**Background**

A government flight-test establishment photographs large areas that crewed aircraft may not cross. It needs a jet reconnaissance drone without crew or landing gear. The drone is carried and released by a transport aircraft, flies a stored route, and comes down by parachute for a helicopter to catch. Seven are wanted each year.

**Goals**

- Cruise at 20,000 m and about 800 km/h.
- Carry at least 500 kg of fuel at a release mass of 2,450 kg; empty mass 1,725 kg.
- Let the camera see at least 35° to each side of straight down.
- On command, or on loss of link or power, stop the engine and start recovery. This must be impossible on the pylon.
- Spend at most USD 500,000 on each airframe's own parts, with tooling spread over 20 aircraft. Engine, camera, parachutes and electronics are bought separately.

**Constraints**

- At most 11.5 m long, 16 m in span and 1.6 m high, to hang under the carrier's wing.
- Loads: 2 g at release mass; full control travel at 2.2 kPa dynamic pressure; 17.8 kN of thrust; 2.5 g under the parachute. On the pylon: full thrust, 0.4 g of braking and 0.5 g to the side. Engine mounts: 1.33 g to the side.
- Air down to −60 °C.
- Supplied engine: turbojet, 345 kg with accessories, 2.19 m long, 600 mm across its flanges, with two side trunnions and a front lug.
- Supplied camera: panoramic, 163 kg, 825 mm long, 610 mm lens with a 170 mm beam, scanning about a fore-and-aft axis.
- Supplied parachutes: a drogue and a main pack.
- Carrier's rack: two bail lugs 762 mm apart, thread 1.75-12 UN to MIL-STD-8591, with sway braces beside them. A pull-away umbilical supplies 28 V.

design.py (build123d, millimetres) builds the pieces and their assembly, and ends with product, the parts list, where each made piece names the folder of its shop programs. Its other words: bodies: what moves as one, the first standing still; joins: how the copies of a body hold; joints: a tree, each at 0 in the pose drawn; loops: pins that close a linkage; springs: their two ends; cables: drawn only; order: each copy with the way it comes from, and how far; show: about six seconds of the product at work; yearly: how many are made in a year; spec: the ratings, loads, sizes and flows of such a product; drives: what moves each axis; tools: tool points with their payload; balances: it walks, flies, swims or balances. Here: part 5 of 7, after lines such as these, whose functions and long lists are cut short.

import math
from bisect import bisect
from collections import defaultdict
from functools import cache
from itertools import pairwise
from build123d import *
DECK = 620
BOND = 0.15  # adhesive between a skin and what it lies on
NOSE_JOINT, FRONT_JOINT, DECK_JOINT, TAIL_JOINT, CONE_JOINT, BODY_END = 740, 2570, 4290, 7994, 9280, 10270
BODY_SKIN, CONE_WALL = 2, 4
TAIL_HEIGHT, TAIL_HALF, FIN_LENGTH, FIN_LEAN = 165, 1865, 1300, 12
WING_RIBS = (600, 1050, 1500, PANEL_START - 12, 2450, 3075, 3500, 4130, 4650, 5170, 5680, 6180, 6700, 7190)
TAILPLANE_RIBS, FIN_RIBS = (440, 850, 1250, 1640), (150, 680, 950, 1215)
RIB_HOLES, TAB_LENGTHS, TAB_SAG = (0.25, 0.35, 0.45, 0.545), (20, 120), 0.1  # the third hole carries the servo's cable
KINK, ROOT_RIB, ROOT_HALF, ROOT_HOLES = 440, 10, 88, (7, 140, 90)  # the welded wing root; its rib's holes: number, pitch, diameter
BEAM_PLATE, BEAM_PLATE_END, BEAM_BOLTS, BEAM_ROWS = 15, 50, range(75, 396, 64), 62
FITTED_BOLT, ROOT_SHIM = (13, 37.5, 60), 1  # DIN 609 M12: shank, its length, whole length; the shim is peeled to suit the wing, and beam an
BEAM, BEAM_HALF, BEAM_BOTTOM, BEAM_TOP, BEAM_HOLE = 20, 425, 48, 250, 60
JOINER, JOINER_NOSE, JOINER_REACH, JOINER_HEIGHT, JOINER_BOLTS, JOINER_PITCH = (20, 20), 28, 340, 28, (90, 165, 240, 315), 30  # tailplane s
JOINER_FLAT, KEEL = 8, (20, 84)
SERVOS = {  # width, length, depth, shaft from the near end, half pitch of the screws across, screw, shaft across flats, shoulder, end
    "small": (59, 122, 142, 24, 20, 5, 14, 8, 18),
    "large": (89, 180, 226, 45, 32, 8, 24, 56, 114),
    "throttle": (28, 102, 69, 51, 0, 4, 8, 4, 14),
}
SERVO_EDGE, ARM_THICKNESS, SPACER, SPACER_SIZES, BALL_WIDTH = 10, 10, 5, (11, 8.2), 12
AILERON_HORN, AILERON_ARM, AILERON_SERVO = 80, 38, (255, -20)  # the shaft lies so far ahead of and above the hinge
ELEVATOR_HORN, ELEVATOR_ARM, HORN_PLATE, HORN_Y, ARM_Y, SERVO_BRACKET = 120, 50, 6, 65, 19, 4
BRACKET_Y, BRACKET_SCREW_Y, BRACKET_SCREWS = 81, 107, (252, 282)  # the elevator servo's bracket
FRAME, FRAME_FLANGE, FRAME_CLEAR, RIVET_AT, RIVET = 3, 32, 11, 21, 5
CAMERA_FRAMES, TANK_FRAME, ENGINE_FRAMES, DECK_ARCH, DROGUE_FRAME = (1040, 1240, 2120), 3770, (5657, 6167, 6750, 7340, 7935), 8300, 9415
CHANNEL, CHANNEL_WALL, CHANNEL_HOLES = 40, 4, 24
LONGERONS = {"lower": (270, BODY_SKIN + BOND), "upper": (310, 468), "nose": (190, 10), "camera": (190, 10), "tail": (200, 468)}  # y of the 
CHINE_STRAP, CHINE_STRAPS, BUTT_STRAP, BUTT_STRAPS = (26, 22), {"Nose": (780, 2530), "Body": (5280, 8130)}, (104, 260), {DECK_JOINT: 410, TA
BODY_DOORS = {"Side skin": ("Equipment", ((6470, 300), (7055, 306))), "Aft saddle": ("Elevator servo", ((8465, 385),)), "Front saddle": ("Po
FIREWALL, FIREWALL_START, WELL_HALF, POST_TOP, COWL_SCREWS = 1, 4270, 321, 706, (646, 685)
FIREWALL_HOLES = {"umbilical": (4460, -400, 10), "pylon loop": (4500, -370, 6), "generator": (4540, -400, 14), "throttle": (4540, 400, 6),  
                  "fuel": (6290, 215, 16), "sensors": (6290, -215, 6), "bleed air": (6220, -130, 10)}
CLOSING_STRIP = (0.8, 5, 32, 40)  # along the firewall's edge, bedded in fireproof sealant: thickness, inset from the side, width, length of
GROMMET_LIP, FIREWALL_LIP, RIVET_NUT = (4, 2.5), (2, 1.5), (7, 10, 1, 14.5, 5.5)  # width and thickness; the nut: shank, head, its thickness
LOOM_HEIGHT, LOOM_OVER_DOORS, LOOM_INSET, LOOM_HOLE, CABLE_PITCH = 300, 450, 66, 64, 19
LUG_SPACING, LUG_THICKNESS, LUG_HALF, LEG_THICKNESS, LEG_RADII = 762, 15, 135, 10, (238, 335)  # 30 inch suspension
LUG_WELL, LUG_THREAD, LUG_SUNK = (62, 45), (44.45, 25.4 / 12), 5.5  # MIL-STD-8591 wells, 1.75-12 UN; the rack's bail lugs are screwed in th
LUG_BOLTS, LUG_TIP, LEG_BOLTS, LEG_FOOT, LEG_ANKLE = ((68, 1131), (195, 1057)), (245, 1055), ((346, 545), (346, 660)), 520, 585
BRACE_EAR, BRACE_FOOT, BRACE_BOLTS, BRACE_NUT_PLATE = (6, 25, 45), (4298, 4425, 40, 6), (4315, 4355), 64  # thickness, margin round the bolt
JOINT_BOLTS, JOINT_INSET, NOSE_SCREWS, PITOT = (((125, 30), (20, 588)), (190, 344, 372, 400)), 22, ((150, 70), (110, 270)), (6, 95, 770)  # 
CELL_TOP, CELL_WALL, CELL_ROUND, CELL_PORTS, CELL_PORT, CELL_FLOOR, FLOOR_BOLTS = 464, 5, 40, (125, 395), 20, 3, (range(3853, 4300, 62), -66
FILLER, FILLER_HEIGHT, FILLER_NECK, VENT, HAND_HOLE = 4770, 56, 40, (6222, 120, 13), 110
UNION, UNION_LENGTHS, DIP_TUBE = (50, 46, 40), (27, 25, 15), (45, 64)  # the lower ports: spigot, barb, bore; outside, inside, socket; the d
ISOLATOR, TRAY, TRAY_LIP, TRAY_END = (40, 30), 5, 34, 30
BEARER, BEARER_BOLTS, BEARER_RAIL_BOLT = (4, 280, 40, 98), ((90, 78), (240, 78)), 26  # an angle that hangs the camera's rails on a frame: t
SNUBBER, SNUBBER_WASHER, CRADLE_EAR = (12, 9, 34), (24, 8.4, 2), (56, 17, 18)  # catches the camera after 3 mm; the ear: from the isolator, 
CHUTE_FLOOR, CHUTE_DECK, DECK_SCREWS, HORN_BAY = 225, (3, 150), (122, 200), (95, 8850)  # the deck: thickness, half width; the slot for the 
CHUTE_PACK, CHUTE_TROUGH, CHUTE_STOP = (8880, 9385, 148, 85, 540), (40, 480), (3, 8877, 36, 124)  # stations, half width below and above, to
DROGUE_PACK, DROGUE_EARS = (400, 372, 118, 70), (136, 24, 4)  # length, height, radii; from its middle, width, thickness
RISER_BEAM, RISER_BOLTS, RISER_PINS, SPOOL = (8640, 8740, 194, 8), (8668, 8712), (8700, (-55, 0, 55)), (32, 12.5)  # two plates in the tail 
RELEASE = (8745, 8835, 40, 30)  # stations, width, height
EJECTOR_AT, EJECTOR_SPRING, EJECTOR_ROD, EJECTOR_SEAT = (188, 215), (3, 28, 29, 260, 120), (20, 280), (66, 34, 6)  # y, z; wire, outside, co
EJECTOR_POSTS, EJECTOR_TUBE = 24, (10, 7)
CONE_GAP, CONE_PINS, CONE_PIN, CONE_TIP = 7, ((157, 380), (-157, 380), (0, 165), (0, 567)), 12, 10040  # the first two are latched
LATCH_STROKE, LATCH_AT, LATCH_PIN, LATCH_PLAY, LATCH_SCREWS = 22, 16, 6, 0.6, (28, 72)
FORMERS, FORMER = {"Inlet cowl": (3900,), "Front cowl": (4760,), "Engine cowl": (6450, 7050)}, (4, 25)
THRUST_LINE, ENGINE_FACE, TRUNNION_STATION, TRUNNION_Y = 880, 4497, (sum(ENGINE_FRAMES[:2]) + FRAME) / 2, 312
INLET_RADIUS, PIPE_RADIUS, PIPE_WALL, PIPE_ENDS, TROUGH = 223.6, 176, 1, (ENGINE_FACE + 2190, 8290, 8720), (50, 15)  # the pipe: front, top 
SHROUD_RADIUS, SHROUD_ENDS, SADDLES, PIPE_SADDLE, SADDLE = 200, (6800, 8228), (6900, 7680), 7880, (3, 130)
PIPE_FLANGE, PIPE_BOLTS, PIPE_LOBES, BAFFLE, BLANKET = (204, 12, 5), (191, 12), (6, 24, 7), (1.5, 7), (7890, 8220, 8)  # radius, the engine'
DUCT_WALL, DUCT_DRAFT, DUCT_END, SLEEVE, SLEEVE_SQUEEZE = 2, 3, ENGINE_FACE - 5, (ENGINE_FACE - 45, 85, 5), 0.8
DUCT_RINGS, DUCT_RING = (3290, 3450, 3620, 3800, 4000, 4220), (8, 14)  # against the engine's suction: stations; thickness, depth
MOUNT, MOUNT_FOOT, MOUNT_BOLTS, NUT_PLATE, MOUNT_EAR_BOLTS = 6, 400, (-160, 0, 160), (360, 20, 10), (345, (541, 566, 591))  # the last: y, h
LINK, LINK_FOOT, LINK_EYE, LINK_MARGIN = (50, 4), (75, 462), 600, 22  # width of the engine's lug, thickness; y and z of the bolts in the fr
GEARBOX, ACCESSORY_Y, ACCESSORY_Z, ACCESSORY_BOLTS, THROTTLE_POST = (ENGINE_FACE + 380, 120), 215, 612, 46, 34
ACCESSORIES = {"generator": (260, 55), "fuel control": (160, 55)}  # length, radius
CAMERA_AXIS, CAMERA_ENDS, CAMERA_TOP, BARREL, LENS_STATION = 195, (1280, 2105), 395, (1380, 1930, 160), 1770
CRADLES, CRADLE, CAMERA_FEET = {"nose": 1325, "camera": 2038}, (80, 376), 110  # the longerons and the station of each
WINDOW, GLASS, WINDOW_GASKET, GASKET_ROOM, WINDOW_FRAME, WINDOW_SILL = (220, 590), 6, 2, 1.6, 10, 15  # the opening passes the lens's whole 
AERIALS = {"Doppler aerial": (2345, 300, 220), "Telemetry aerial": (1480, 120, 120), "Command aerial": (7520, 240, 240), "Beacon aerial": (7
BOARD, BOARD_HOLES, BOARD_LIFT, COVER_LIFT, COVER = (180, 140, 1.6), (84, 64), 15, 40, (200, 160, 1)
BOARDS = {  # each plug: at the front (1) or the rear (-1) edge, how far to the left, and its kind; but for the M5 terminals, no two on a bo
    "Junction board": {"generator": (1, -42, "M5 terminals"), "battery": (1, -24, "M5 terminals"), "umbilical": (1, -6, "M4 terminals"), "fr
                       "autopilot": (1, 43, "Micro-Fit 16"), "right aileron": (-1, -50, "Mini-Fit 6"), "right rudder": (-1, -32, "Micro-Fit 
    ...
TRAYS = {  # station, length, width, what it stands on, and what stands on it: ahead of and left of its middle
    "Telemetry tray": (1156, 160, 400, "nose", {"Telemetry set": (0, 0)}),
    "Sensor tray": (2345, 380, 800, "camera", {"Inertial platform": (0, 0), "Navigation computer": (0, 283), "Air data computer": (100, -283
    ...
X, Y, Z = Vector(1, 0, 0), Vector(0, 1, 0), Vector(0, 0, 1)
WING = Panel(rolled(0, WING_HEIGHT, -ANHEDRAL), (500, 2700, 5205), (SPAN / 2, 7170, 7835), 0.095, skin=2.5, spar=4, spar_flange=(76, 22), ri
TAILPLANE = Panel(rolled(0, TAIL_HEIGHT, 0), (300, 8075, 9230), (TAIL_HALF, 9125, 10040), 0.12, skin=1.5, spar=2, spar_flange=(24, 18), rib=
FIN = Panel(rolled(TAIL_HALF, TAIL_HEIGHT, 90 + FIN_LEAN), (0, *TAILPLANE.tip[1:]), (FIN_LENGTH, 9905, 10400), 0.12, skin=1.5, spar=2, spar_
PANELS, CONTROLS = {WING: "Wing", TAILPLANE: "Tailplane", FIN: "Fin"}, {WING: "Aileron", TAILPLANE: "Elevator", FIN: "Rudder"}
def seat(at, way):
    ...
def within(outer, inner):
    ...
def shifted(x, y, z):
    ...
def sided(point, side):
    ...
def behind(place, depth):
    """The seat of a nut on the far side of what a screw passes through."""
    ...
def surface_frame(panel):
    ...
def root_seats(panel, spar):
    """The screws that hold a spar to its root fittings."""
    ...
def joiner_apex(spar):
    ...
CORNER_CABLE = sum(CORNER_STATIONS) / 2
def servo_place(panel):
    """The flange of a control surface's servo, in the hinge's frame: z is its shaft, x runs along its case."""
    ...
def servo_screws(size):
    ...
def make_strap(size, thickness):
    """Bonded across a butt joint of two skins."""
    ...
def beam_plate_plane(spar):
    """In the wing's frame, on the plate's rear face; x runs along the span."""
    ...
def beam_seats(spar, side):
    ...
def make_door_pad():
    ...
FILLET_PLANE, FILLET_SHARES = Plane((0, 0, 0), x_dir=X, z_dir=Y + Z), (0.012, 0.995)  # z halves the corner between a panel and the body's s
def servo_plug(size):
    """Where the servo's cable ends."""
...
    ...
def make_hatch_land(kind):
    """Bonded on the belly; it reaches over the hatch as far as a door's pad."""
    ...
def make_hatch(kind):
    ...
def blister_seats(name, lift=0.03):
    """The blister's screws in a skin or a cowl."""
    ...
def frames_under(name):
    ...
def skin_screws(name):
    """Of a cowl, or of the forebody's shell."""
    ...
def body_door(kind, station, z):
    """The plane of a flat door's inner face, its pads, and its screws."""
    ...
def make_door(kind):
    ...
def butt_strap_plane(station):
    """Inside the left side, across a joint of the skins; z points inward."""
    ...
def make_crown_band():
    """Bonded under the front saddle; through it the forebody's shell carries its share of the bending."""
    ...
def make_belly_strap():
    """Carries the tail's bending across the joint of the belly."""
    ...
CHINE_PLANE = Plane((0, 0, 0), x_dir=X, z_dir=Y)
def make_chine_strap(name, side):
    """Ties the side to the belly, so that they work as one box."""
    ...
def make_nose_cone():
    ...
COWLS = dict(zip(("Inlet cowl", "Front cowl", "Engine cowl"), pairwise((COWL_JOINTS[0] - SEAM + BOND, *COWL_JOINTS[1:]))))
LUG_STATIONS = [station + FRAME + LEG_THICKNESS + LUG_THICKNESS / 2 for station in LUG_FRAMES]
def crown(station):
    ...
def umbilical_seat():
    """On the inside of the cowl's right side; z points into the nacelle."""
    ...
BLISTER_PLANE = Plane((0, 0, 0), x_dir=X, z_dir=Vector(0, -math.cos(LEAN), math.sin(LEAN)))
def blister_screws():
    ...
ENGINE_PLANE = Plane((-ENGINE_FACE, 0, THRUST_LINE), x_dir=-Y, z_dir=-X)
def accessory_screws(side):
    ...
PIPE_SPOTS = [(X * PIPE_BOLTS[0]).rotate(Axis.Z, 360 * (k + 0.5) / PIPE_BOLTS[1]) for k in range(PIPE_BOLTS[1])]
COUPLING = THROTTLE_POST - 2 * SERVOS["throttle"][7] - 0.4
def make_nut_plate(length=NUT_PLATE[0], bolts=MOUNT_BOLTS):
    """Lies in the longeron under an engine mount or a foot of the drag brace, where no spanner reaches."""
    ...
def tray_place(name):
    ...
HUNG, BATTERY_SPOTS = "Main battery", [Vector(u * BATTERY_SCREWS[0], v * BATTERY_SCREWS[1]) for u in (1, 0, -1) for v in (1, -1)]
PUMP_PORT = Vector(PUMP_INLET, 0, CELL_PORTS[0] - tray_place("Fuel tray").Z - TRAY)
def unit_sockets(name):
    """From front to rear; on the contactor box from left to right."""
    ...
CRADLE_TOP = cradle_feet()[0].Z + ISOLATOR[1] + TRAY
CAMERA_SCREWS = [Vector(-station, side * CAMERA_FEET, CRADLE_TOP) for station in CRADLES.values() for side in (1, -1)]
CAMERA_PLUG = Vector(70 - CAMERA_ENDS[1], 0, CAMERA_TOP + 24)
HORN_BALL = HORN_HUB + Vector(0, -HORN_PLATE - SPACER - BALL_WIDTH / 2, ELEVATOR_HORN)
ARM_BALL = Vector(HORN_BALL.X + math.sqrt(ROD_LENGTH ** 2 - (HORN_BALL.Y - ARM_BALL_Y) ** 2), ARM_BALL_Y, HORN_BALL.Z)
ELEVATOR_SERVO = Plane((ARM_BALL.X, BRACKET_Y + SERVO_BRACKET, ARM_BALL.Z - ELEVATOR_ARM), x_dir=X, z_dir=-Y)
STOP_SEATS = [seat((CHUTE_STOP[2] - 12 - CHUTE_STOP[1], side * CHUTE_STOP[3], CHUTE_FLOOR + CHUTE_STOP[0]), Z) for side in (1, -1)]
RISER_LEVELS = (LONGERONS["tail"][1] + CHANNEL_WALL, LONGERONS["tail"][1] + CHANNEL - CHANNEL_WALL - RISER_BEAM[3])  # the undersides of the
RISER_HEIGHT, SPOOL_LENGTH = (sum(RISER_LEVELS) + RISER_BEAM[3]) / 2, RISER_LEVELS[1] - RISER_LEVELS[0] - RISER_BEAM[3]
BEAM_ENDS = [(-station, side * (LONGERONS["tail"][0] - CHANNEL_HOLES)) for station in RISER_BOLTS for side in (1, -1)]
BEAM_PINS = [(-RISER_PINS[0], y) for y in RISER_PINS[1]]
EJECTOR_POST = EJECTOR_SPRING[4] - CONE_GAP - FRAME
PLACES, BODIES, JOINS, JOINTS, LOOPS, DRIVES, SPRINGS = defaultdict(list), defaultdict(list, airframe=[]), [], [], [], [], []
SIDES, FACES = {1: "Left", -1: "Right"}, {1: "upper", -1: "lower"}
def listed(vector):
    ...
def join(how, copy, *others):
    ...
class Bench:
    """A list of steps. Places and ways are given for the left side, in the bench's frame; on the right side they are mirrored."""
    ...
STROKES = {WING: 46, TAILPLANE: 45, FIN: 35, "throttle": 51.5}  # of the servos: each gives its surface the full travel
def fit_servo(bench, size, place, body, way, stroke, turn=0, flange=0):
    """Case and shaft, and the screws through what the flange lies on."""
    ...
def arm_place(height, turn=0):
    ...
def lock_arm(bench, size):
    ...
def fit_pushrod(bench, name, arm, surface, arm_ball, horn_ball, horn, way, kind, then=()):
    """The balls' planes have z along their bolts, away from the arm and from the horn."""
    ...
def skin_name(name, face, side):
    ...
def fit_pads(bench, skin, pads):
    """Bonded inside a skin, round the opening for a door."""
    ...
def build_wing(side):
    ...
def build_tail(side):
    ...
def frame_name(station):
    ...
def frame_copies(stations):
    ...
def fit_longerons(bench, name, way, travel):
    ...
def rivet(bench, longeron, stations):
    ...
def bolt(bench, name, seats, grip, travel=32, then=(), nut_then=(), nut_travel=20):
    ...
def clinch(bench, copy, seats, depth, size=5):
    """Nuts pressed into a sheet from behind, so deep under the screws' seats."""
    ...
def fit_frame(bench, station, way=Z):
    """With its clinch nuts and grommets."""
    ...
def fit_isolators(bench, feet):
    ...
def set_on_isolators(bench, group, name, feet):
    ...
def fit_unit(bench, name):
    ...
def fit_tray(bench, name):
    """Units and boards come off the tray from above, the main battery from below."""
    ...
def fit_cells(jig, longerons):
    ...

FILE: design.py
def fit_firewall(jig, longerons):
    """Saddles and baffle are welded on before it is bonded in."""
    deck, top = jig.aside(), WELL_FLOOR + FIREWALL
    firewall = deck.put("Firewall", shifted(0, 0, WELL_FLOOR))
    line = deck.at(ENGINE_PLANE)
    join("weld", firewall, *(line.put("Baffle" if station == PIPE_SADDLE else "Shroud saddle", shifted(0, 0, station - ENGINE_FACE), Y, 300) for station in (*SADDLES, PIPE_SADDLE)))
    jig.take(deck, "firewall with its saddles")
    join("glue", firewall, *longerons)
    for k in range(1, len(FIREWALL_BAYS) + 1):
        join("glue", firewall, *(jig.at(side=side).put(f"Closing strip {k}", shifted(0, 0, top + CLOSING_STRIP[0] / 2), -Y, 160, "z", then=[Z * 600]) for side in SIDES))
    for station, y, size in FIREWALL_HOLES.values():
        join("snap", jig.put("Firewall grommet" if size == FIREWALL_HOLES["fuel"][2] else f"Firewall grommet {size}", shifted(-station, y, top), travel=20), firewall)


def build_centre_body(jig):
    lower = fit_longerons(jig, "lower", Z, 100)
    for station in frames_on("lower"):
        fit_frame(jig, station)
    rivet(jig, "lower", frames_on("lower"))
    for spar in ("front", "rear"):
        jig.put(f"{spar.title()} centre beam", way=Y, travel=1500)
    for side in (1, -1):
        jig.at(WING.place, side).take(build_wing(side), f"{SIDES[side]} wing", Y, 1500)
        jig.at(WING.place, side).put("Root shim", beam_plate_plane("rear").offset(BEAM_PLATE), travel=300)
        for spar in ("front", "rear"):
            bolt(jig, "Fitted bolt M12x60", beam_seats(spar, side), FRAME + BEAM + BEAM_PLATE + ROOT_SHIM * (spar == "rear"), 100, [Z * 600], [Z * 600], 25)
    jig.put("Engine link", Plane.YZ.offset(-LINK_FRAME))
    bolt(jig, "Hexagon bolt M8x20", [seat((LINK[1] - LINK_FRAME, y, z), X) for y, z in both_sides([LINK_FOOT])], LINK[1] + FRAME)
    fit_cells(jig, lower)
    for name in (name for name, tray in TRAYS.items() if tray[3] == "lower"):
        fit_tray(jig, name)
    upper, tail = fit_longerons(jig, "upper", -X, 6000), fit_longerons(jig, "tail", -X, 1000)
    rivet(jig, "upper", frames_on("upper"))
    rivet(jig, "tail", ENGINE_FRAMES[-2:])
    mounts, y = [jig.at(shifted(-TRUNNION_STATION, 0, 0), side) for side in (1, -1)], LONGERONS["upper"][0] - CHANNEL_HOLES
    for mount, longeron in zip(mounts, upper):
        join("glue", mount.put("Nut plate", shifted(0, y, WELL_FLOOR - CHANNEL_WALL - BOND), -Y, 100), longeron)
        join("glue", jig.at(side=mount.side).put("Brace nut plate", shifted(-sum(BRACE_BOLTS) / 2, y, WELL_FLOOR - CHANNEL_WALL - BOND), -Y, 100), longeron)
    fit_firewall(jig, upper + tail)
    for mount in mounts:
        mount.put("Engine mount", flip="x")
        mount.screw("Hexagon bolt M8x20", [shifted(d, y, WELL_FLOOR + FIREWALL + MOUNT) for d in MOUNT_BOLTS])
    bolt(jig, "Hexagon bolt M8x20", [seat((-station, y, z), way) for station, way in ((ENGINE_FRAMES[0], X), (ENGINE_FRAMES[1] + FRAME, -X)) for y, z in EAR_SPOTS], MOUNT + FRAME)


def fit_latch(bench, side):
    name, place = f"{SIDES[side]} latch".lower(), latch_plane(side)
    copies = [bench.lay("Latch", place), bench.lay("Latch pin", place, body=f"{name} pin")]
    bench.fit(copies, X, 100)
    bench.at(place).screw("Button screw M5x10", [behind(shifted(x, 0, 0), FRAME) for x in LATCH_SCREWS], 30)
    JOINTS.append({"name": name, "type": "slide", "on": "airframe", "moves": f"{name} pin", "at": listed(place.origin + X * LATCH_AT), "axis": listed(place.x_dir), "range": [0, LATCH_STROKE]})
    DRIVES.append({"joint": name, "by": copies, "rated": 200, "peak": 400, "speed": 50, "brake": False})


def fit_joiners(jig, spar, station):
    jig.fit([jig.lay(f"{spar.title()} spar joiner", shifted(0, 0, z)) for _, z in KEEL_SPOTS], -X, 500)
    jig.screw("Cap screw M8x16", [seat((-station, y, z), X) for y, z in both_sides((JOINER_PITCH, z) for _, z in KEEL_SPOTS)], 30)


def build_rear_body(jig):
    fit_frame(jig, TAIL_FRAMES[0], -X)
    fit_joiners(jig, "front", TAIL_FRAMES[0])
    jig.put("Keel", shifted(0, 0, TAIL_HEIGHT), -X)
    drive = jig.aside()
    drive.put("Servo bracket")
    fit_servo(drive, "large", ELEVATOR_SERVO, "elevator servo", Y, STROKES[TAILPLANE], 90, SERVO_BRACKET)
    shaft, collar = drive.at(ELEVATOR_SERVO, body="elevator servo"), SERVOS["large"][7]
    for name, height in (("Elevator arm", collar), ("Arm sleeve", collar + ARM_THICKNESS), ("Elevator arm", collar + ARM_THICKNESS + 2 * ARM_Y)):
        shaft.put(name, arm_place(height, 90), travel=80)
    lock_arm(shaft, "large")
    jig.take(drive, "elevator drive", -X)
    for station in (DECK_ARCH, TAIL_FRAMES[1]):
        fit_frame(jig, station, -X)
    rivet(jig, "tail", frames_on("tail")[2:])
    bolt(jig, "Button screw M6x16", [seat((x, BRACKET_SCREW_Y, z), way) for x, way in ((-TAIL_FRAMES[0], X), (-TAIL_FRAMES[1] - FRAME, -X)) for z in BRACKET_SCREWS], FRAME + SERVO_BRACKET)
    fit_joiners(jig, "rear", TAIL_FRAMES[1])
    jig.screw("Cap screw M10x55", [seat((x, y, z), way) for x, way in ((-TAIL_FRAMES[0], X), (joiner_apex("rear").X - JOINER_FLAT, -X)) for y, z in KEEL_SPOTS])
    for side in (1, -1):
        half, name = jig.at(side=side), f"{SIDES[side]} elevator".lower()
        half.take(build_tail(side), f"{SIDES[side]} tail", Vector(-0.6, 0.8, 0), 1500)
        half.at(TAILPLANE.place).screw("Cap screw M8x20", root_seats(TAILPLANE, "front") + root_seats(TAILPLANE, "rear"), 30)
        fit_pushrod(half, f"{name} link", "elevator servo", name, seat(ARM_BALL, Y), seat(HORN_BALL, -Y), HORN_PLATE, Z, "ball", [X * -1000])
    end = jig.aside()
    end.put(frame_name(CONE_FRAMES[0]))
    end.put("Parachute deck", way=X, travel=100)
    bolt(end, "Button screw M6x16", [seat((-CONE_JOINT, y, z), -X) for y, z in both_sides([DECK_SCREWS])], FRAME + CHUTE_DECK[0])
    for side in (1, -1):
        fit_latch(end, side)
        ejector, posts = end.at(ejector_plane(side)), [shifted(way * EJECTOR_POSTS, 0, 0) for way in (1, -1)]
        ejector.screw("Ejector post", posts, 150)
        ejector.put("Ejector seat", shifted(0, 0, EJECTOR_POST), travel=100)
        ejector.screw("Cap screw M6x120", [behind(post, FRAME) for post in posts], 130)
    jig.take(end, "parachute bay", -X, 10, [Z * 2000])
    bolt(jig, "Button screw M6x16", [seat((-TAIL_FRAMES[1], y, z), X) for y, z in both_sides([DECK_SCREWS])], FRAME + CHUTE_DECK[0], 20, [Z * -100])
    fit_riser_beam(jig)


def fit_riser_beam(jig):
    """The risers' loops lie round the spools, on pins in double shear."""
    beam, thickness = jig.aside(), RISER_BEAM[3]
    beam.put("Parachute stop")
    beam.put("Riser plate", shifted(0, 0, RISER_LEVELS[0]), travel=100)
    beam.screw("Riser spool", [shifted(x, y, RISER_LEVELS[0] + thickness) for x, y in BEAM_ENDS + BEAM_PINS[::2]])
    beam.put("Drogue release", shifted(0, 0, RISER_HEIGHT), travel=100)
    beam.put("Riser plate", shifted(0, 0, RISER_LEVELS[1]), travel=100)
    top = RISER_LEVELS[1] + thickness
    bolt(beam, "Hexagon bolt M12x60", [shifted(x, y, top) for x, y in BEAM_PINS], top - RISER_LEVELS[0] + CHUTE_STOP[0], 80, nut_travel=30)
    jig.take(beam, "riser beam", -X, RISER_BEAM[1] - RISER_BEAM[0] + 10, [Z * 1000])
    bolt(jig, "Hexagon bolt M12x60", [shifted(x, y, top + CHANNEL_WALL) for x, y in BEAM_ENDS], CHANNEL, 80)
    bolt(jig, "Button screw M6x16", STOP_SEATS, CHUTE_STOP[0] + CHUTE_DECK[0], 20)


def fit_chine_straps(bench, name, belly):
    for side, title in SIDES.items():
        strap = bench.at(side=side).aside()
        copy = strap.put(f"{title} {name.lower()} chine strap", CHINE_PLANE)
        clinch(strap, copy, chine_seats(1) * (name == "Nose"), UNDER_SKIN + BODY_SKIN + 0.08)
        bench.at(side=side).take(strap, f"{copy} made ready", Z - Y, 100)
        join("glue", copy, belly)


def build_belly(belly, name):
    """With its window, aerials and hatches."""
    copy = belly.put(name)
    for opening in cut_outs(name):
        (station, *_, spots), window = belly_cut_out(opening), opening == "window"
        studs, top = [belly.lay("Window stud" if window else "Clinch stud", shifted(*p)) for p in spots], UNDER_SKIN + WINDOW_SILL if window else BODY_SKIN
        belly.fit(studs, -Z, 40)
        join("press", copy, *studs)
        if window:
            join("glue", belly.put("Window sill", shifted(-station, 0, 0), travel=300), copy)
        for piece, lift in (("Window gasket", 0), ("Window glass", GASKET_ROOM), ("Window frame", 0)) if window else ((opening, 0),):
            belly.put(piece, shifted(-station, 0, top + lift), travel=300)
        belly.screw("Lock nut M4", [seat(p + Z * (top + WINDOW_FRAME), Z) for p in spots], 30)
    for kind, station in hatches(name):
        opening = belly.at(shifted(-station, 0, 0))
        for land in hatch_lands(kind):
            join("glue", opening.put(f"{kind} land", land, Z, 30), copy)
        opening.put(kind, way=-Z, travel=100)
        opening.screw("Hatch screw", hatch_seats(kind), 30)
    return copy


def fit_bearer(bench, station):
    plane = bearer_plane(station)
    bench.put("Rail bearer", plane, plane.z_dir, 40, then=[Z * 600])
    bolt(bench.at(plane), "Button screw M6x16", [behind(shifted(y, z, 0), FRAME) for y, z in both_sides(BEARER_BOLTS)], FRAME + BEARER[0], 20)


def build_forebody(jig):
    """The belly carries the frames. The shell comes off for the camera, its film, the radar and the computers."""
    nose = jig.aside()
    belly = build_belly(nose, "Camera belly")
    fit_chine_straps(nose, "Nose", belly)
    for name in ("nose", "camera"):
        bay = nose.aside()
        fit_longerons(bay, name, Z, 100)
        for station in frames_on(name):
            fit_frame(bay, station)
        rivet(bay, name, frames_on(name))
        for station in (station for station in frames_on(name) if station in BEARERS):
            fit_bearer(bay, station)
        fit_isolators(bay, [foot for foot in cradle_feet() if -foot.X == CRADLES[name]])
        if name == "nose":
            fit_unit(bay.at(RADAR_PLANE), "Doppler radar")
            fit_tray(bay, "Telemetry tray")
        else:
            bolt(bay, "Hexagon bolt M8x20", [shifted(*p + Z * BEARER[0]) for p in bearer_feet(JOINT_FRAMES[0])], BEARER[0] + CHANNEL_WALL)
            fit_tray(bay, "Sensor tray")
        nose.take(bay, f"{name} frames")
    camera = nose.aside()
    copies = [camera.lay("Camera"), camera.lay("Optical bar", body="optical bar")]
    camera.fit(copies)
    camera.fit([camera.lay("Camera cradle", Plane((-station, 0, CRADLE_TOP), x_dir=way, z_dir=Z)) for station, way in zip(CRADLES.values(), (X, -X))], -Z, 100)
    camera.screw("Cap screw M8x16", [behind(shifted(*p), TRAY) for p in CAMERA_SCREWS], 30)
    camera.hinge("camera scan", "airframe", "optical bar", seat((-LENS_STATION, 0, CAMERA_AXIS), X))
    DRIVES.append({"joint": "camera scan", "by": copies, "rated": 5, "peak": 12, "speed": 360, "brake": False})
    set_on_isolators(nose, camera, "camera in its cradles", cradle_feet())
    feet = [shifted(*p + Z * BEARER[0]) for station in CAMERA_FRAMES[1:] for p in bearer_feet(station)]
    nose.screw("Snubber sleeve", feet)
    nose.screw("Snubber washer", [foot.offset(SNUBBER[2]) for foot in feet])
    for foot in feet:
        way_out = [X * math.copysign(110, -LENS_STATION - foot.origin.X), Y * math.copysign(64, foot.origin.Y), Z * 800]
        bolt(nose, "Hexagon bolt M8x55", [foot.offset(SNUBBER[2] + SNUBBER_WASHER[2])], SNUBBER_WASHER[2] + SNUBBER[2] + BEARER[0] + CHANNEL_WALL, 70, nut_then=way_out)
    tip, seats = nose.aside(), [seat((-NOSE_END, y, z), -X) for y, z in both_sides(NOSE_SCREWS)]
    cone = tip.put("Nose cone")
    join("crimp", cone, *(tip.put("Rivet nut", place, -X, 30) for place in seats))
    fit_frame(tip, NOSE_FRAME, -X)
    tip.screw("Button screw M5x20", [place.offset(RIVET_NUT[2] + FRAME) for place in seats], 30)
    join("glue", tip.put("Pitot tube", seat((0, 0, PITOT[1]), -X), X, 900), cone)
    nose.take(tip, "nose")
    join("glue", belly, *frame_copies(frames_under("Camera belly")))
    jig.take(nose, "forebody", X)
    for spots, nut_then in ((JOINT_SPOTS[:2], [X * -30, Z * -100]), (JOINT_SPOTS[2:4], [X * -30, Z * 300]), (JOINT_SPOTS[4:], ())):
        bolt(jig, "Hexagon bolt M8x20", [seat((-JOINT_FRAMES[0], y, z), X) for y, z in spots], 2 * FRAME, 22, nut_then=nut_then)
    band = jig.aside()
    copy = band.put("Crown band")
    clinch(band, copy, band_seats(), UNDER_SKIN + BODY_SKIN + 0.2)
    jig.take(band, "crown band with its nuts")
    join("glue", copy, *frame_copies(JOINT_FRAMES[1:]))
    jig.put("Forebody shell")
    jig.screw("Button screw M5x8", skin_screws("Forebody shell"), 30)


def fit_upper_skin(jig, name, side=1):
    """With its butt straps, door pads and clinch nuts; then the doors."""
    skin, title = jig.aside(), f"{SIDES[side]} side skin" if name == "Side skin" else name
    copy = skin.put(title)
    kind, places = BODY_DOORS.get(name, (None, ())) if side > 0 else (None, ())
    doors, straps = [body_door(kind, *place) for place in places], []
    fit_pads(skin, copy, [pad for _, pads, _ in doors for pad in pads])
    clinch(skin, copy, blister_seats(name) * (name != "Side skin" or side < 0), BODY_SKIN + 0.1, 4)
    for station in BUTT_STRAPS if name == "Side skin" else ():
        plane = butt_strap_plane(station)
        straps.append(skin.at(side=side).put("Butt strap", plane, plane.z_dir, 30))
    jig.take(skin, f"fitted {title.lower()}")
    join("glue", copy, *straps, *frame_copies(frames_under(name)))
    for door, _, seats in doors:
        jig.put(f"{kind} door", door, door.z_dir, 100)
        jig.screw("Button screw M5x8", seats, 30)
    return copy, straps

def close_body(jig):
    sides = [fit_upper_skin(jig, "Side skin", side) for side in (1, -1)]
    join("glue", "Firewall-1", *(copy for copy, _ in sides))
    for k, name in enumerate(("Front saddle", "Aft saddle")):
        join("glue", fit_upper_skin(jig, name)[0], *(straps[k] for _, straps in sides))
    join("glue", "Front saddle-1", "Crown band-1")
    for name in ("Front belly", "Middle belly", "Aft belly"):
        belly = jig.aside()
        copy = build_belly(belly, name)
        if name == "Middle belly":
            join("glue", belly.put("Refuel coupling", shifted(-FILLER, 0, UNDER_SKIN), travel=100), copy)
            join("glue", belly.put("Belly strap", travel=300), copy, "Aft belly-1")
            fit_chine_straps(belly, "Body", copy)
            for title, (skin, _) in zip(SIDES.values(), sides):
                join("glue", f"{title} body chine strap-1", skin, "Aft saddle-1", "Aft belly-1")
        jig.take(belly, f"fitted {name.lower()}", -Z, 400)
        join("glue", copy, *frame_copies(station for station in frames_under(name) if station != DECK_ARCH), *["Lower longeron-1", "Lower longeron-2"] * (name != "Aft belly"))
    for side, title in SIDES.items():
        for panel, skin, body in ((WING, "Inner wing", ("Front saddle-1", f"{title} side skin-1")), (TAILPLANE, "Tailplane", ("Aft saddle-1",))):
            copy = jig.at(side=side).put(f"{title} {PANELS[panel].lower()} fillet", FILLET_PLANE, Y + Z, 200)
            join("glue", copy, f"{skin_name(skin, 1, side)}-1", *body)
    line = jig.at(ENGINE_PLANE)
    shroud = line.put("Cooling shroud", shifted(0, 0, SHROUD_ENDS[0] - ENGINE_FACE), -Z, SHROUD_ENDS[1] - PIPE_SADDLE + 10, then=[Y * 1000])
    join("weld", shroud, "Shroud saddle-1", "Shroud saddle-2", "Baffle-1")
    join("tie", line.put("Shroud blanket", shifted(0, 0, BLANKET[0] - ENGINE_FACE), Z, 400), shroud)
    seats = [place for station in SHIELD_FRAMES for place in shield_seats(station)]
    jig.screw("Shield spacer", [shifted(place.origin.X, place.origin.Y, DECK) for place in seats], 100)
    shield = jig.aside()
    join("weld", *(shield.put(f"{title} heat shield", way=Y * side, travel=100) for side, title in SIDES.items()))
    jig.take(shield, "heat shield")
    jig.screw("Cap screw M5x90", seats, 120)


def accessory_pad(side):
    return Plane((-GEARBOX[0], side * ACCESSORY_Y, ACCESSORY_Z), x_dir=Z * side, z_dir=X)


def fit_engine(jig):
    pipe = jig.aside(ENGINE_PLANE.offset(PIPE_ENDS[0] - ENGINE_FACE))
    join("weld", pipe.put("Jet pipe"), pipe.put("Pipe saddle", shifted(0, 0, PIPE_SADDLE - PIPE_ENDS[0]), -Z, 1300), pipe.put("Pipe flange", way=-Z, travel=100))
    jig.take(pipe, "welded jet pipe", X, PIPE_ENDS[2] - SHROUD_ENDS[0] + 10, [Z * 1000])
    engine = jig.aside()
    copies = [engine.lay("Engine casing", ENGINE_PLANE), engine.lay("Engine spool", ENGINE_PLANE, body="spool")]
    engine.fit(copies)
    engine.hinge("engine", "airframe", "spool", ENGINE_PLANE)
    JOINTS[-1]["holds_by"] = "load"  # the gas turns it
    engine.put("Generator", accessory_pad(-1), X, 400)
    engine.fit([engine.lay("Fuel control", accessory_pad(1)), engine.lay("Fuel control shaft", accessory_pad(1).offset(ACCESSORIES["fuel control"][0]), body="throttle")], X, 400)
    engine.screw("Cap screw M8x25", [seat((10 - GEARBOX[0], y, z), X) for side in (1, -1) for y, z in accessory_screws(side)], 300)
    face = engine.at(accessory_pad(1).offset(ACCESSORIES["fuel control"][0]))
    face.put("Throttle coupling", shifted(0, 0, (THROTTLE_POST - COUPLING) / 2), travel=60, body="throttle")
    face.screw("Throttle post", [shifted(x, y, 0) for x, y in servo_screws("throttle")])
    fit_servo(face, "throttle", Plane((0, 0, THROTTLE_POST), x_dir=X, z_dir=-Z), "throttle", Z, STROKES["throttle"])
    face.screw("Cap screw M4x50", [shifted(x, y, THROTTLE_POST + 6) for x, y in servo_screws("throttle")], 100)
    jig.take(engine, "dressed engine")
    jig.screw("Hexagon bolt M16x30", [seat((-TRUNNION_STATION, side * (TRUNNION_Y + MOUNT), THRUST_LINE), Y * side) for side in (1, -1)])
    jig.screw("Hexagon bolt M12x25", [seat((-LINK_FRAME, 0, LINK_EYE), -X)], 40)
    for side in SIDES:
        jig.at(pipe.frame).screw("Hexagon bolt M8x16", [shifted(*p + Z * PIPE_FLANGE[2]) for p in PIPE_SPOTS if p.X * side > 0], 20, then=[X * 150 * side, Y * 800])
    join("glue", jig.put("Diverter"), "Front saddle-1")
    join("glue", jig.put("Inlet floor"), "Diverter-1")
    duct = jig.aside()
    halves = [duct.put(f"{title} duct half", way=Y * side, travel=400) for side, title in SIDES.items()]
    join("weld", *halves)
    for k, station in enumerate(DUCT_RINGS, 1):
        rings = [duct.at(side=side).put(f"Duct ring {k}", Plane.YZ.offset(-station), Y, 400, "z") for side in SIDES]
        for pair in (rings, *zip(rings, halves)):
            join("weld", *pair)
    join("glue", duct.put("Inlet lip", way=X, travel=100), *halves)
    coupling = duct.put("Duct coupling", ENGINE_PLANE.offset(SLEEVE[0] - ENGINE_FACE), -X, 100)
    join("glue", coupling, *halves)
    join("clamp", duct.put("Duct clamp", ENGINE_PLANE.offset(20), -X, 100), coupling)
    jig.take(duct, "inlet duct", X, 60, then=[Z * 1000])
    fit_lugs(jig)


def weld_drag_brace(bench):
    """TIG: each foot first, in the open groove under the hoop's end, then its ear. Both are drilled in the jig afterwards."""
    brace = bench.aside()
    hoop = brace.put("Drag brace", BRACE_PLANE)
    for side in SIDES:
        foot = brace.at(side=side).put("Brace foot", shifted(0, BRACE_Y, WELL_FLOOR + FIREWALL), -Z, 100)
        join("weld", foot, hoop)
        join("weld", brace.at(side=side).put("Brace ear", Plane.YZ.offset(BRACE_EAR[0] / 2 - BRACE_STATION), X, 100, "z"), hoop, foot)
    bench.take(brace, "drag brace with its feet", X, 100)
    return hoop


def fit_lugs(jig):
    """The rear yoke comes first, with the drag brace; the front legs then go down between the frame and the brace's ears."""
    for station, middle, name, braced in zip(LUG_FRAMES[::-1], LUG_STATIONS[::-1], ("Rear suspension lug", "Suspension lug"), (True, False)):
        plane, aft = Plane.YZ.offset(-station - FRAME - LEG_THICKNESS / 2), -station - FRAME - LEG_THICKNESS
        jig.fit([jig.at(side=side).lay("Lug leg", plane, "z") for side in (1, -1)])
        ear = 0 if braced else BRACE_EAR[0]
        bolt(jig, "Hexagon bolt M12x35", [seat((aft - ear, y, z), -X) for y, z in both_sides(LEG_BOLTS)], FRAME + LEG_THICKNESS + ear, 42, nut_travel=24)
        weldment, pad = jig.aside(), sway_seat(middle)
        yoke = weldment.at(Plane.YZ.offset(aft - LUG_THICKNESS))
        copy, well = yoke.put(name), yoke.put("Lug well", seat((0, well_floor(middle), LUG_THICKNESS / 2), Y), Y, 100)
        join("weld", copy, well, *(yoke.at(side=side).put("Sway pad", pad, Y, 100) for side in (1, -1)))
        if braced:
            join("weld", well, weld_drag_brace(weldment))
        jig.take(weldment, f"welded {name.lower()}")
        jig.screw("Hexagon bolt M12x25", [seat((aft + LEG_THICKNESS, y, z), X) for y, z in both_sides(LUG_BOLTS)], 30)
        if braced:
            jig.screw("Hexagon bolt M8x20", [shifted(-s, side * BRACE_Y, BRACE_FLOOR) for s in BRACE_BOLTS for side in SIDES])


def close_nacelle(jig):
    for name in COWLS:
        cowl = jig.aside()
        copy = cowl.put(name)
        clinch(cowl, copy, blister_seats(name), BODY_SKIN + 0.1, 4)
        for station in FORMERS[name]:
            join("glue", cowl.put(f"Cowl former {sum(FORMERS.values(), ()).index(station) + 1}", way=-Z, travel=700), copy)
        if name == "Front cowl":
            join("glue", cowl.put("Umbilical socket", umbilical_seat(), umbilical_seat().z_dir, 100), copy)
            join("press", cowl.put("Lug port plug", shifted(*crown(LUG_STATIONS[1]) + Z * 0.3), travel=50), copy)  # pulled for the rear bail lug
        jig.take(cowl, f"fitted {name.lower()}")
        jig.screw("Button screw M5x8", skin_screws(name), 30)
    join("glue", "Inlet cowl-1", "Inlet lip-1", "Inlet floor-1")
    jig.put("Blister", BLISTER_PLANE, BLISTER_PLANE.z_dir, 300)
    jig.screw("Blister screw", blister_screws(), 30)


def fit_recovery(jig):
    join("rests", jig.put("Main parachute", way=-X), "Parachute deck-1")
    cone = jig.aside(body="tail cone")
    inside = [cone.put(frame_name(CONE_FRAMES[1]))]
    cone.screw("Guide pin", [Plane((-CONE_FRAMES[1], y, z), x_dir=latch_plane(-1 if y < 0 else 1).x_dir, z_dir=X) for y, z in CONE_PINS])
    cone.screw("Lock nut M8", [seat((-CONE_FRAMES[1] - FRAME, y, z), -X) for y, z in CONE_PINS], 20)
    rods = [ejector_plane(side).offset(-CONE_GAP - FRAME) for side in SIDES]
    cone.screw("Ejector rod", rods)
    cone.screw("Cap screw M8x16", [behind(rod, FRAME) for rod in rods], 30)
    lower = cone.put("Lower tail cone", way=-Z, travel=600)
    ring, seats = cone.aside(), [seat((DROGUE_EARS[2] - DROGUE_FRAME, y, z), X) for y, z in DROGUE_SPOTS]
    inside.append(ring.put(frame_name(DROGUE_FRAME)))
    clinch(ring, inside[-1], seats, DROGUE_EARS[2] + FRAME)
    cone.take(ring, "drogue frame with its nuts", Z, 600)
    inside.append(cone.put("Cone tip", travel=600))
    for skin in (lower, cone.put("Upper tail cone", travel=600)):
        join("glue", skin, *inside)
    cone.put("Drogue parachute", Plane((-DROGUE_FRAME, 0, DROGUE_PACK[1]), x_dir=Z, z_dir=-X), X, 900)
    cone.screw("Button screw M5x10", seats, 30)
    for rod in rods:
        spring = cone.put("Ejector spring", rod, X, EJECTOR_ROD[1] + 10)
        SPRINGS.append({"copy": spring, "from": ["tail cone", listed(rod.origin)], "to": ["airframe", listed(rod.offset(EJECTOR_SPRING[4]).origin)]})
    jig.take(cone, "tail cone", -X)
    jig.steps[-1]["aside"] = {f"Latch pin-{k}": listed(latch_plane(side).x_dir * LATCH_STROKE) for k, side in enumerate(SIDES, 1)}
    JOINTS.append({"name": "tail cone", "type": "slide", "on": "airframe", "moves": "tail cone", "at": [-CONE_JOINT, *CONE_PINS[0]], "axis": listed(-X), "range": [0, 400],
                   "after": LATCHES_PULLED, "comes_out": True})


JIG, LATCHES_PULLED = Bench(), {"left latch": LATCH_STROKE, "right latch": LATCH_STROKE}
for stage in (build_centre_body, build_rear_body, build_forebody, close_body, fit_engine, close_nacelle, fit_recovery):
    stage(JIG)


# ------------------------------------------------------------------ looms, hoses and the riser
def spot(station, y, z):
    return Vector(-station, y, z)


def cable(diameter, finish, *points, starts_on="airframe"):
    """Straight runs from point to point, with round corners."""
    ways = [(b - a).normalized() for a, b in pairwise(points)]
    stops = [(points[0], ways[0])]
    for before, corner, after, first, second in zip(points, points[1:], points[2:], ways, ways[1:]):
        angle = math.radians(first.get_angle(second))
        reach = min(max(5 * diameter * math.tan(angle / 2), 12), 0.49 * (corner - before).length * (1 + (before is points[0])), 0.49 * (after - corner).length * (1 + (after is points[-1])))
        stops += [(corner - first * reach, first), (corner + second * reach, second)] if angle > 0.03 else [(corner, first)]
    return {"d": diameter, "finish": finish, "through": [["airframe" if k else starts_on, listed(p), listed(way)] for k, (p, way) in enumerate((*stops, (points[-1], ways[-1])))]}


def loom(side, slot, first, last):
    """Through the frames between two stations; slot 0 is the middle of their holes, 1 to 6 lie round it."""
    shift = Y.rotate(Axis.X, 60 * slot) * CABLE_PITCH * bool(slot)
    stations = [first, *(s for s in LOOM_FRAMES if min(first, last) < s < max(first, last)), last]
    return [loom_point(s, side) + shift for s in sorted(stations, reverse=last < first)]


def on_tray(name):
    tray = next(tray for tray in TRAYS if name in TRAYS[tray][4])
    return tray_place(tray) + Vector(*TRAYS[tray][4][name], TRAY * (name != HUNG))


def socket(name, k, height=370):
    """From a unit's socket straight up."""
    p = on_tray(name) + unit_sockets(name)[k]
    return [p, Vector(p.X, p.Y, height)]


def plug(board, name, height=LOOM_HEIGHT, reach=100):
    """From a board's edge out of the cover, and up."""
    end, y, _ = BOARDS[board][name]
    p = on_tray(board) + Vector(end * BOARD[0] / 2, y, BOARD_LIFT + BOARD[2] + 6)
    return [p, p + X * (end * reach), Vector(p.X + end * reach, p.Y, height)]


def servo_lead(place, size, reach=45):
    return [place.from_local_coords(servo_plug(size) - Z * d) for d in (reach, 0)]


def aileron_lead(side):
    frame = within(WING.place, surface_frame(WING))
    ribs = [WING.place.from_local_coords(WING.point(y, RIB_HOLES[2])) for y in (WING_RIBS[0] - 90, WING_RIBS[6] + 40)]
    turn = [frame.from_local_coords((340, y, AILERON_SERVO[1])) for y in (60, 207)]
    return [sided(p, side) for p in (spot(3822, KINK + 28, 270), *ribs, *turn, *servo_lead(within(frame, servo_place(WING)), "small"))]


def rudder_lead(side):
    ribs = [TAILPLANE.place.from_local_coords(TAILPLANE.point(y, 0.32)) for y in (TAILPLANE_RIBS[0] - 90, TAILPLANE_RIBS[2] + 30)]
    corner = [spot(CORNER_CABLE, y, TAIL_HEIGHT) for y in (TAILPLANE_RIBS[-1] - 40, TAIL_HALF)] + [FIN.place.from_local_coords((-CORNER_CABLE, FIN_RIBS[0] + 34, 0))]
    return [sided(p, side) for p in (spot(8420, 335, 262), *ribs, *corner, *servo_lead(within(within(FIN.place, surface_frame(FIN)), servo_place(FIN)), "small"))]


def through_firewall(name, above=550):
    return [spot(*FIREWALL_HOLES[name][:2], z) for z in (482, above)]


def radar_socket(k):
    """From in front of the radar."""
    end = RADAR_PLANE.from_local_coords(unit_sockets("Doppler radar")[k])
    return [spot(795, end.Y, end.Z), end]


def past_camera(side, slot):
    """From behind the camera forward, over the telemetry set and over the radar."""
    y, z = side * (40 + 20 * slot), 200 - 40 * slot
    return [spot(2090, side * 178, z), spot(1215, side * 178, z), spot(1190, side * 178, 345), spot(1090, y, 345), spot(795, y, 345)]


def aerial_socket(name, y=0, reach=30):
    """From ahead of it."""
    station, length, _ = AERIALS[name]
    return [spot(station - length / 2 - d, y, 20) for d in (reach, 0)]


def latch_lead(side):
    end = [latch_plane(side).from_local_coords((LATCH_SCREWS[1] + d, 0, LATCH_AT)) for d in (50, 14)]
    return [*loom(side, 2 if side > 0 else 1, 7400, 8700), spot(9100, side * 200, 270), *end]


def riser(side):
    """One leg, from the main pack to its spool in the riser beam."""
    y = RISER_PINS[1][1 + side]
    return [spot(CHUTE_PACK[0], y, RISER_HEIGHT), spot(RISER_PINS[0] + SPOOL[0] / 2, y, RISER_HEIGHT)]


def stand_pipe(station, inward):
    """Inside a cell, from an upper port to the roof."""
    return [spot(station + inward * 10, 0, CELL_PORTS[1]), spot(station + inward * 60, 0, CELL_PORTS[1]), spot(station + inward * 60, 0, CELL_TOP - 13)]


def drogue_riser():
    """From the drogue, stowed in a loop behind the main pack, and through the pack's trough to the release."""
    gap, height = (CHUTE_PACK[1] + DROGUE_FRAME - DROGUE_EARS[2]) / 2, DROGUE_PACK[1]
    loop = [spot(gap, y, height + z) for y, z in ((0, 0), (-100, 0), (-100, -90), (100, -90), (100, 60), (50, 140), (0, 140))]
    return [spot(DROGUE_FRAME - DROGUE_EARS[2], 0, height), *loop, spot(RELEASE[1], 0, RISER_HEIGHT)]


def pack_strap():
    """From the deck up behind the main pack to the release, which lets both it and the drogue go."""
    z = RISER_HEIGHT + 14
    return [spot(CONE_JOINT, 0, CHUTE_FLOOR - 2.5), spot(CHUTE_PACK[1] + 3, 0, CHUTE_FLOOR - 2.5), spot(CHUTE_PACK[1] + 3, 12, z), spot(RELEASE[1] + 30, 12, z), spot(RELEASE[1], 12, RISER_HEIGHT + 8)]


POWER, SIGNAL, HOSE, WEBBING = "#b0352a rubber", "#d8d8d0 rubber", "black rubber", "#5d6644 fabric"
JUNCTION, AUTOPILOT, SEQUENCER = BOARDS
GENERATOR_POST, FUEL_INLET = (accessory_pad(side).from_local_coords((0, -radius - 15, length - 60)) for side, (length, radius) in zip((-1, 1), ACCESSORIES.values()))
THROTTLE_SERVO = within(accessory_pad(1), Plane((0, 0, ACCESSORIES["fuel control"][0] + THROTTLE_POST), x_dir=X, z_dir=-Z))
TANK_FRONT, BARB = CELL_ENDS[0][0] - 18, UNION_LENGTHS[0]

# Rails. Main bus, 28 V 75 A on the junction board: from the generator (100 A, breaker 80 A), the main battery (24 V 40 Ah, fuse 80 A) or the umbilical (fused on the pylon), each on ring terminals.
# Battery and umbilical reach it through the contactor box: the latching battery master is set and dropped through the umbilical, and the other contactor opens when that parts, so that its pins are dead.
# Recovery bus, 24 V on the sequencer board: from the recovery battery (fuse 7.5 A) through the arming switch's first pole, which is open at "off", or through a diode from the main bus. It also feeds the command receiver and the beacon.
# Each servo has its driver and position sensor inside, and one cable with a fused 28 V pair, its command of +-10 V and its feedback:
# ailerons and rudders 6 A (fuse 10 A), elevator 10 A (15 A), throttle 1.5 A (3 A). The commands come from the autopilot board through the junction board.
# Front feed (20 A): camera control with the camera's scan motor, encoder and heater; inertial platform; air data computer.
# Rear feed (20 A): navigation computer, Doppler radar and telemetry on one branch; the sequencer on the other.
# The engine is lit on the pylon, through the umbilical, while the airstream turns it.
# Stop circuit: on a ground command, loss of link or loss of the main bus the sequencer drops the fuel valve and the pump, and then pulls both latches.
# The springs throw the cone off, and it strips the drogue, which pulls on the riser beam. Once the barometric switch has shut, the release lets the drogue draw out the main pack.
# Latches and release are dead until the arming switch is at "arm" and the loop through the pylon's umbilical has parted.
# Fuel is JP-5. Bleed air keeps the cells 0.05 bar over the outside; the last one is the collector, behind its flap.
CABLES = [
    cable(14, POWER, *plug(JUNCTION, "generator", 300, 120), *loom(-1, 0, 2655, 4490), *through_firewall("generator"), GENERATOR_POST + X * 70 - Y * 60, GENERATOR_POST - Y * 60, GENERATOR_POST),
    cable(12, POWER, *plug(JUNCTION, "battery", 220), *socket("Contactor box", 0, 220)[::-1]),
    cable(12, POWER, *socket("Contactor box", 2, 390), *socket("Main battery", 0, 390)[::-1]),
    cable(10, POWER, *plug(JUNCTION, "umbilical", 230, 140), *socket("Contactor box", 1, 230)[::-1]),
    cable(10, POWER, *socket("Contactor box", 3, 400), *loom(-1, 1, 2635, 4420), *through_firewall("umbilical"), spot(4490, -300, 660), *(umbilical_seat().offset(d).origin for d in (100, 50))),
    cable(6, POWER, *(umbilical_seat().offset(d).origin - X * 14 for d in (50, 135)), spot(GEARBOX[0] + 60, -ACCESSORY_Y - 15, 750), spot(GEARBOX[0] + 60, -ACCESSORY_Y, ACCESSORY_Z + 78)),
    cable(6, SIGNAL, *plug(SEQUENCER, "pylon loop", 270, 130), *loom(-1, 3, 6800, 4540), *through_firewall("pylon loop", 600), *(umbilical_seat().offset(d).origin - Z * 14 for d in (80, 50))),
    cable(10, POWER, *plug(JUNCTION, "front feed", 372, 160), spot(2530, -200, 372), *socket("Camera control", 3, 372)[::-1]),
    cable(10, POWER, *plug(JUNCTION, "rear feed", 420, 60), spot(2715, -300, 420), *loom(-1, 2, 2790, 6800), *plug(SEQUENCER, "bus", 250, 100)[::-1]),
    cable(8, POWER, *plug(JUNCTION, "rear feed", 350, 100), spot(2620, 250, 350), *socket("Navigation computer", 3, 350)[::-1]),
    cable(10, SIGNAL, *plug(JUNCTION, "autopilot", 410), spot(2675, 0, 410), *plug(AUTOPILOT, "junction", 410)[::-1]),
    cable(8, POWER, *plug(JUNCTION, "right aileron"), *loom(-1, 4, 3090, 3810), *aileron_lead(-1)),
    cable(8, POWER, *plug(JUNCTION, "right rudder", 260, 120), *loom(-1, 5, 3105, 8200), *rudder_lead(-1)),
    cable(8, POWER, *plug(JUNCTION, "left aileron", 200), *loom(1, 5, 3110, 3810), *aileron_lead(1)),
    cable(8, POWER, *plug(JUNCTION, "left rudder", 330, 80), *loom(1, 4, 3110, 8200), *rudder_lead(1)),
    cable(10, POWER, *plug(JUNCTION, "elevator", 280, 120), *loom(1, 0, 3110, 8200), spot(8430, 325, 285), *servo_lead(ELEVATOR_SERVO, "large", 62)),
    cable(6, POWER, *plug(JUNCTION, "throttle", 400, 80), *loom(1, 1, 3110, 4490), *through_firewall("throttle", 590), *servo_lead(THROTTLE_SERVO, "throttle", 90)),
    cable(8, POWER, *socket("Camera control", 0, 340), spot(2160, -215, 340), spot(2090, -215, 340), CAMERA_PLUG + Vector(0, -200, 60), CAMERA_PLUG + Z * 60, CAMERA_PLUG),
    cable(8, POWER, *socket("Camera control", 1, 400), *socket("Inertial platform", 2, 400)[::-1]),
    cable(6, SIGNAL, *socket("Inertial platform", 0, 400), *socket("Air data computer", 2, 400)[::-1]),
    cable(6, SIGNAL, *socket("Inertial platform", 1, 400), *socket("Navigation computer", 1, 400)[::-1]),
    cable(8, SIGNAL, *socket("Inertial platform", 3, 390), *plug(AUTOPILOT, "sensors", 390, 80)[::-1]),
    cable(8, SIGNAL, *socket("Navigation computer", 2, 405), spot(2570, 100, 405), spot(2700, -150, 450), *plug(AUTOPILOT, "navigation", 450, 60)[::-1]),
    cable(8, POWER, *socket("Navigation computer", 0, 340), spot(2140, 190, 340), *past_camera(1, 0), *radar_socket(1)),
    cable(6, SIGNAL, *aerial_socket("Doppler aerial", 60, 55)[::-1], spot(2140, 165, 160), *past_camera(1, 1), *radar_socket(0)),
    cable(8, POWER, *socket("Telemetry set", 0, 365), spot(795, -15, 365), *radar_socket(2)),
    cable(6, SIGNAL, *socket("Telemetry set", 3, 345), spot(1262, 0, 345), spot(1262, 0, 66), spot(1300, 0, 66), *aerial_socket("Telemetry aerial")),
    cable(6, SIGNAL, *socket("Air data computer", 3, 330), spot(2570, -270, 330), *loom(-1, 6, 2760, 6250), *through_firewall("sensors", ACCESSORY_Z), spot(sum(GEARBOX), -ACCESSORY_Y, ACCESSORY_Z)),
    cable(8, SIGNAL, *socket("Command receiver", 0, 400), *loom(1, 2, 6800, 3130), spot(3100, 0, 350), *plug(AUTOPILOT, "radio", 350)[::-1]),
    cable(8, POWER, *socket("Command receiver", 1, 300), *plug(SEQUENCER, "radios", 300, 60)[::-1]),
    cable(8, POWER, *socket("Command receiver", 2, 320), *socket("Tracking beacon", 1, 320)[::-1]),
    cable(6, SIGNAL, *socket("Command receiver", 3, 300), spot(7345, -60, 300), spot(7370, -60, 60), *aerial_socket("Command aerial", -60, 18)),
    cable(6, SIGNAL, *socket("Tracking beacon", 3, 300), spot(7345, 150, 260), spot(7660, 30, 70), *aerial_socket("Beacon aerial", 30)),
    cable(6, POWER, *socket("Fuel valve", 2, 330), *loom(-1, 0, 6700, 6800), *plug(SEQUENCER, "valve", 290, 80)[::-1]),
    cable(8, POWER, *socket("Fuel pump", 1, 385), *loom(-1, 1, 6690, 6810), *plug(SEQUENCER, "pump", 330, 100)[::-1]),
    cable(8, POWER, *socket("Recovery battery", 3, 270), *socket("Arming switch", 0, 270)[::-1]),
    cable(8, POWER, *socket("Arming switch", 2, 340), *plug(SEQUENCER, "battery", 340, 60)[::-1]),
    cable(6, POWER, *plug(SEQUENCER, "switches", 280, 90), *socket("Barometric switch", 3, 280)[::-1]),
    cable(6, POWER, *plug(SEQUENCER, "switches", 365, 120), *socket("Arming switch", 3, 365)[::-1]),
    *(cable(6, POWER, *plug(SEQUENCER, "latch", 390 if side > 0 else 330, 80 + 30 * (side < 0)), spot(7390, side * 280, 390 if side > 0 else 330), *latch_lead(side)) for side in (1, -1)),
    cable(6, POWER, *plug(SEQUENCER, "release", 250, 140), *loom(-1, 0, 7290, 8700), spot(8790, -130, 430), spot(8790, -110, RISER_HEIGHT + 14), spot(8790, -40, RISER_HEIGHT + 14), spot(8790, -RELEASE[2] / 2, RISER_HEIGHT + 10)),
    *(cable(diameter, HOSE, spot(ahead[1] + reach, 0, z), spot(aft[0] - reach, 0, z)) for ahead, aft in pairwise(CELL_ENDS) for z, diameter, reach in zip(CELL_PORTS, (54, 16), (BARB, 18))),
    *(cable(12, HOSE, *stand_pipe(station, inward)) for ends in CELL_ENDS for station, inward in zip(ends, (1, -1)) if station < CELL_ENDS[-1][1]),
    cable(54, HOSE, spot(CELL_ENDS[-1][1] + BARB, 0, CELL_PORTS[0]), on_tray("Fuel pump") + PUMP_PORT),
    cable(16, HOSE, *socket("Fuel pump", 3, 345), *socket("Fuel filter", 0, 345)[::-1]),
    cable(16, HOSE, *socket("Fuel filter", 3, 345), *socket("Fuel valve", 3, 345)[::-1]),
    cable(16, HOSE, *socket("Fuel valve", 0, 440), *through_firewall("fuel", ACCESSORY_Z), spot(5100, ACCESSORY_Y, ACCESSORY_Z), spot(5030, FUEL_INLET.Y + 60, ACCESSORY_Z), FUEL_INLET + Y * 60, FUEL_INLET),
    cable(10, HOSE, *socket("Tank pressure valve", 2, 410), spot(6260, -60, 410), *through_firewall("bleed air"), spot(5450, -130, 550), spot(5450, -110, THRUST_LINE - 236)),
    cable(12, HOSE, *socket("Tank pressure valve", 1, 330), *loom(1, 3, 6240, 3260), spot(3202, 300, CELL_PORTS[1]), spot(3202, 0, CELL_PORTS[1]), spot(TANK_FRONT, 0, CELL_PORTS[1])),
    cable(12, HOSE, *socket("Tank pressure valve", 0, 300), spot(*VENT[:2], 300), spot(*VENT[:2], 1)),
    cable(6, HOSE, *socket("Air data computer", 0, 310), spot(2140, -190, 310), *past_camera(-1, 1), spot(782, 0, PITOT[1]), spot(PITOT[2], 0, PITOT[1])),
    *(cable(14, WEBBING, *riser(side)) for side in (1, -1)),  # under the canopy the aircraft hangs nose down from these
    cable(12, WEBBING, *drogue_riser(), starts_on="tail cone"),
    cable(5, WEBBING, *pack_strap()),
    cable(8, WEBBING, spot(RELEASE[1], -12, RISER_HEIGHT), spot(RELEASE[1] + 200, -12, RISER_HEIGHT), spot(RELEASE[1] + 240, -12, CHUTE_TROUGH[1])),  # from the drogue's riser to the main pack
]


if __name__ == "__main__":
    assembly = Compound(children=[
        *[place * make_frame(FRAMES[0]) for place in PLACES["Frame 1"]],  # Frame 1
        *[place * make_frame(FRAMES[1]) for place in PLACES["Frame 2"]],  # Frame 2
        *[place * make_frame(FRAMES[2]) for place in PLACES["Frame 3"]],  # Frame 3
        *[place * make_frame(FRAMES[3]) for place in PLACES["Frame 4"]],  # Frame 4
        *[place * make_frame(FRAMES[4]) for place in PLACES["Frame 5"]],  # Frame 5
        *[place * make_frame(FRAMES[5]) for place in PLACES["Frame 6"]],  # Frame 6
        *[place * make_frame(FRAMES[6]) for place in PLACES["Frame 7"]],  # Frame 7
        *[place * make_frame(FRAMES[7]) for place in PLACES["Frame 8"]],  # Frame 8
        *[place * make_frame(FRAMES[8]) for place in PLACES["Frame 9"]],  # Frame 9
        *[place * make_frame(FRAMES[9]) for place in PLACES["Frame 10"]],  # Frame 10
        *[place * make_frame(FRAMES[10]) for place in PLACES["Frame 11"]],  # Frame 11
        *[place * make_frame(FRAMES[11]) for place in PLACES["Frame 12"]],  # Frame 12
        *[place * make_frame(FRAMES[12]) for place in PLACES["Frame 13"]],  # Frame 13
        *[place * make_frame(FRAMES[13]) for place in PLACES["Frame 14"]],  # Frame 14
        *[place * make_frame(FRAMES[14]) for place in PLACES["Frame 15"]],  # Frame 15
        *[place * make_frame(FRAMES[15]) for place in PLACES["Frame 16"]],  # Frame 16
        *[place * make_frame(FRAMES[16]) for place in PLACES["Frame 17"]],  # Frame 17
        *[place * make_frame(FRAMES[17]) for place in PLACES["Frame 18"]],  # Frame 18
        *[place * make_frame(FRAMES[18]) for place in PLACES["Frame 19"]],  # Frame 19
        *[place * make_frame(FRAMES[19]) for place in PLACES["Frame 20"]],  # Frame 20
        *[place * make_frame(FRAMES[20]) for place in PLACES["Frame 21"]],  # Frame 21
        *[place * make_longeron("lower") for place in PLACES["Lower longeron"]],  # Lower longeron
        *[place * make_longeron("upper") for place in PLACES["Upper longeron"]],  # Upper longeron
        *[place * make_longeron("nose") for place in PLACES["Nose longeron"]],  # Nose longeron
        *[place * make_longeron("camera") for place in PLACES["Camera longeron"]],  # Camera longeron
        *[place * make_longeron("tail") for place in PLACES["Tail longeron"]],  # Tail longeron
        *[place * make_firewall() for place in PLACES["Firewall"]],  # Firewall
        *[place * make_closing_strip(*FIREWALL_BAYS[0]) for place in PLACES["Closing strip 1"]],  # Closing strip 1
        *[place * make_closing_strip(*FIREWALL_BAYS[1]) for place in PLACES["Closing strip 2"]],  # Closing strip 2
        *[place * make_closing_strip(*FIREWALL_BAYS[2]) for place in PLACES["Closing strip 3"]],  # Closing strip 3
        *[place * make_closing_strip(*FIREWALL_BAYS[3]) for place in PLACES["Closing strip 4"]],  # Closing strip 4
        *[place * make_closing_strip(*FIREWALL_BAYS[4]) for place in PLACES["Closing strip 5"]],  # Closing strip 5
        *[place * make_closing_strip(*FIREWALL_BAYS[5]) for place in PLACES["Closing strip 6"]],  # Closing strip 6
        *[place * make_closing_strip(*FIREWALL_BAYS[6]) for place in PLACES["Closing strip 7"]],  # Closing strip 7
        *[place * make_rail_bearer() for place in PLACES["Rail bearer"]],  # Rail bearer
        *[place * make_lug_leg() for place in PLACES["Lug leg"]],  # Lug leg
        *[place * make_lug(LUG_STATIONS[0]) for place in PLACES["Suspension lug"]],  # Suspension lug
        *[place * make_lug(LUG_STATIONS[1]) for place in PLACES["Rear suspension lug"]],  # Rear suspension lug
        *[place * make_sleeve(LUG_WELL[0], LUG_THREAD[0], LUG_WELL[1]) for place in PLACES["Lug well"]],  # Lug well
        *[place * make_sway_pad() for place in PLACES["Sway pad"]],  # Sway pad
        *[place * make_drag_brace() for place in PLACES["Drag brace"]],  # Drag brace
        *[place * make_brace_ear() for place in PLACES["Brace ear"]],  # Brace ear
        *[place * make_brace_foot() for place in PLACES["Brace foot"]],  # Brace foot
        *[place * make_nut_plate(BRACE_NUT_PLATE, BRACE_BOLTS) for place in PLACES["Brace nut plate"]],  # Brace nut plate
        *[place * make_nose_cone() for place in PLACES["Nose cone"]],  # Nose cone
        *[place * make_sleeve(PITOT[0], PITOT[0] - 2, PITOT[2]) for place in PLACES["Pitot tube"]],  # Pitot tube
        *[place * make_strap(BUTT_STRAP, BODY_SKIN) for place in PLACES["Butt strap"]],  # Butt strap
        *[place * make_door_pad() for place in PLACES["Door pad"]],  # Door pad

        *[place * make_door("Equipment") for place in PLACES["Equipment door"]],  # Equipment door
        *[place * make_door("Elevator servo") for place in PLACES["Elevator servo door"]],  # Elevator servo door
        *[place * make_door("Power bay") for place in PLACES["Power bay door"]],  # Power bay door
        *[place * make_hatch("Battery hatch") for place in PLACES["Battery hatch"]],  # Battery hatch
        *[place * make_hatch_land("Battery hatch") for place in PLACES["Battery hatch land"]],  # Battery hatch land
        *[place * make_hatch("Fuel hatch") for place in PLACES["Fuel hatch"]],  # Fuel hatch
        *[place * make_hatch_land("Fuel hatch") for place in PLACES["Fuel hatch land"]],  # Fuel hatch land
        *[place * make_crown_band() for place in PLACES["Crown band"]],  # Crown band
        *[place * make_belly_strap() for place in PLACES["Belly strap"]],  # Belly strap
        *[place * make_chine_strap("Nose", 1) for place in PLACES["Left nose chine strap"]],  # Left nose chine strap
        *[place * make_chine_strap("Body", 1) for place in PLACES["Left body chine strap"]],  # Left body chine strap
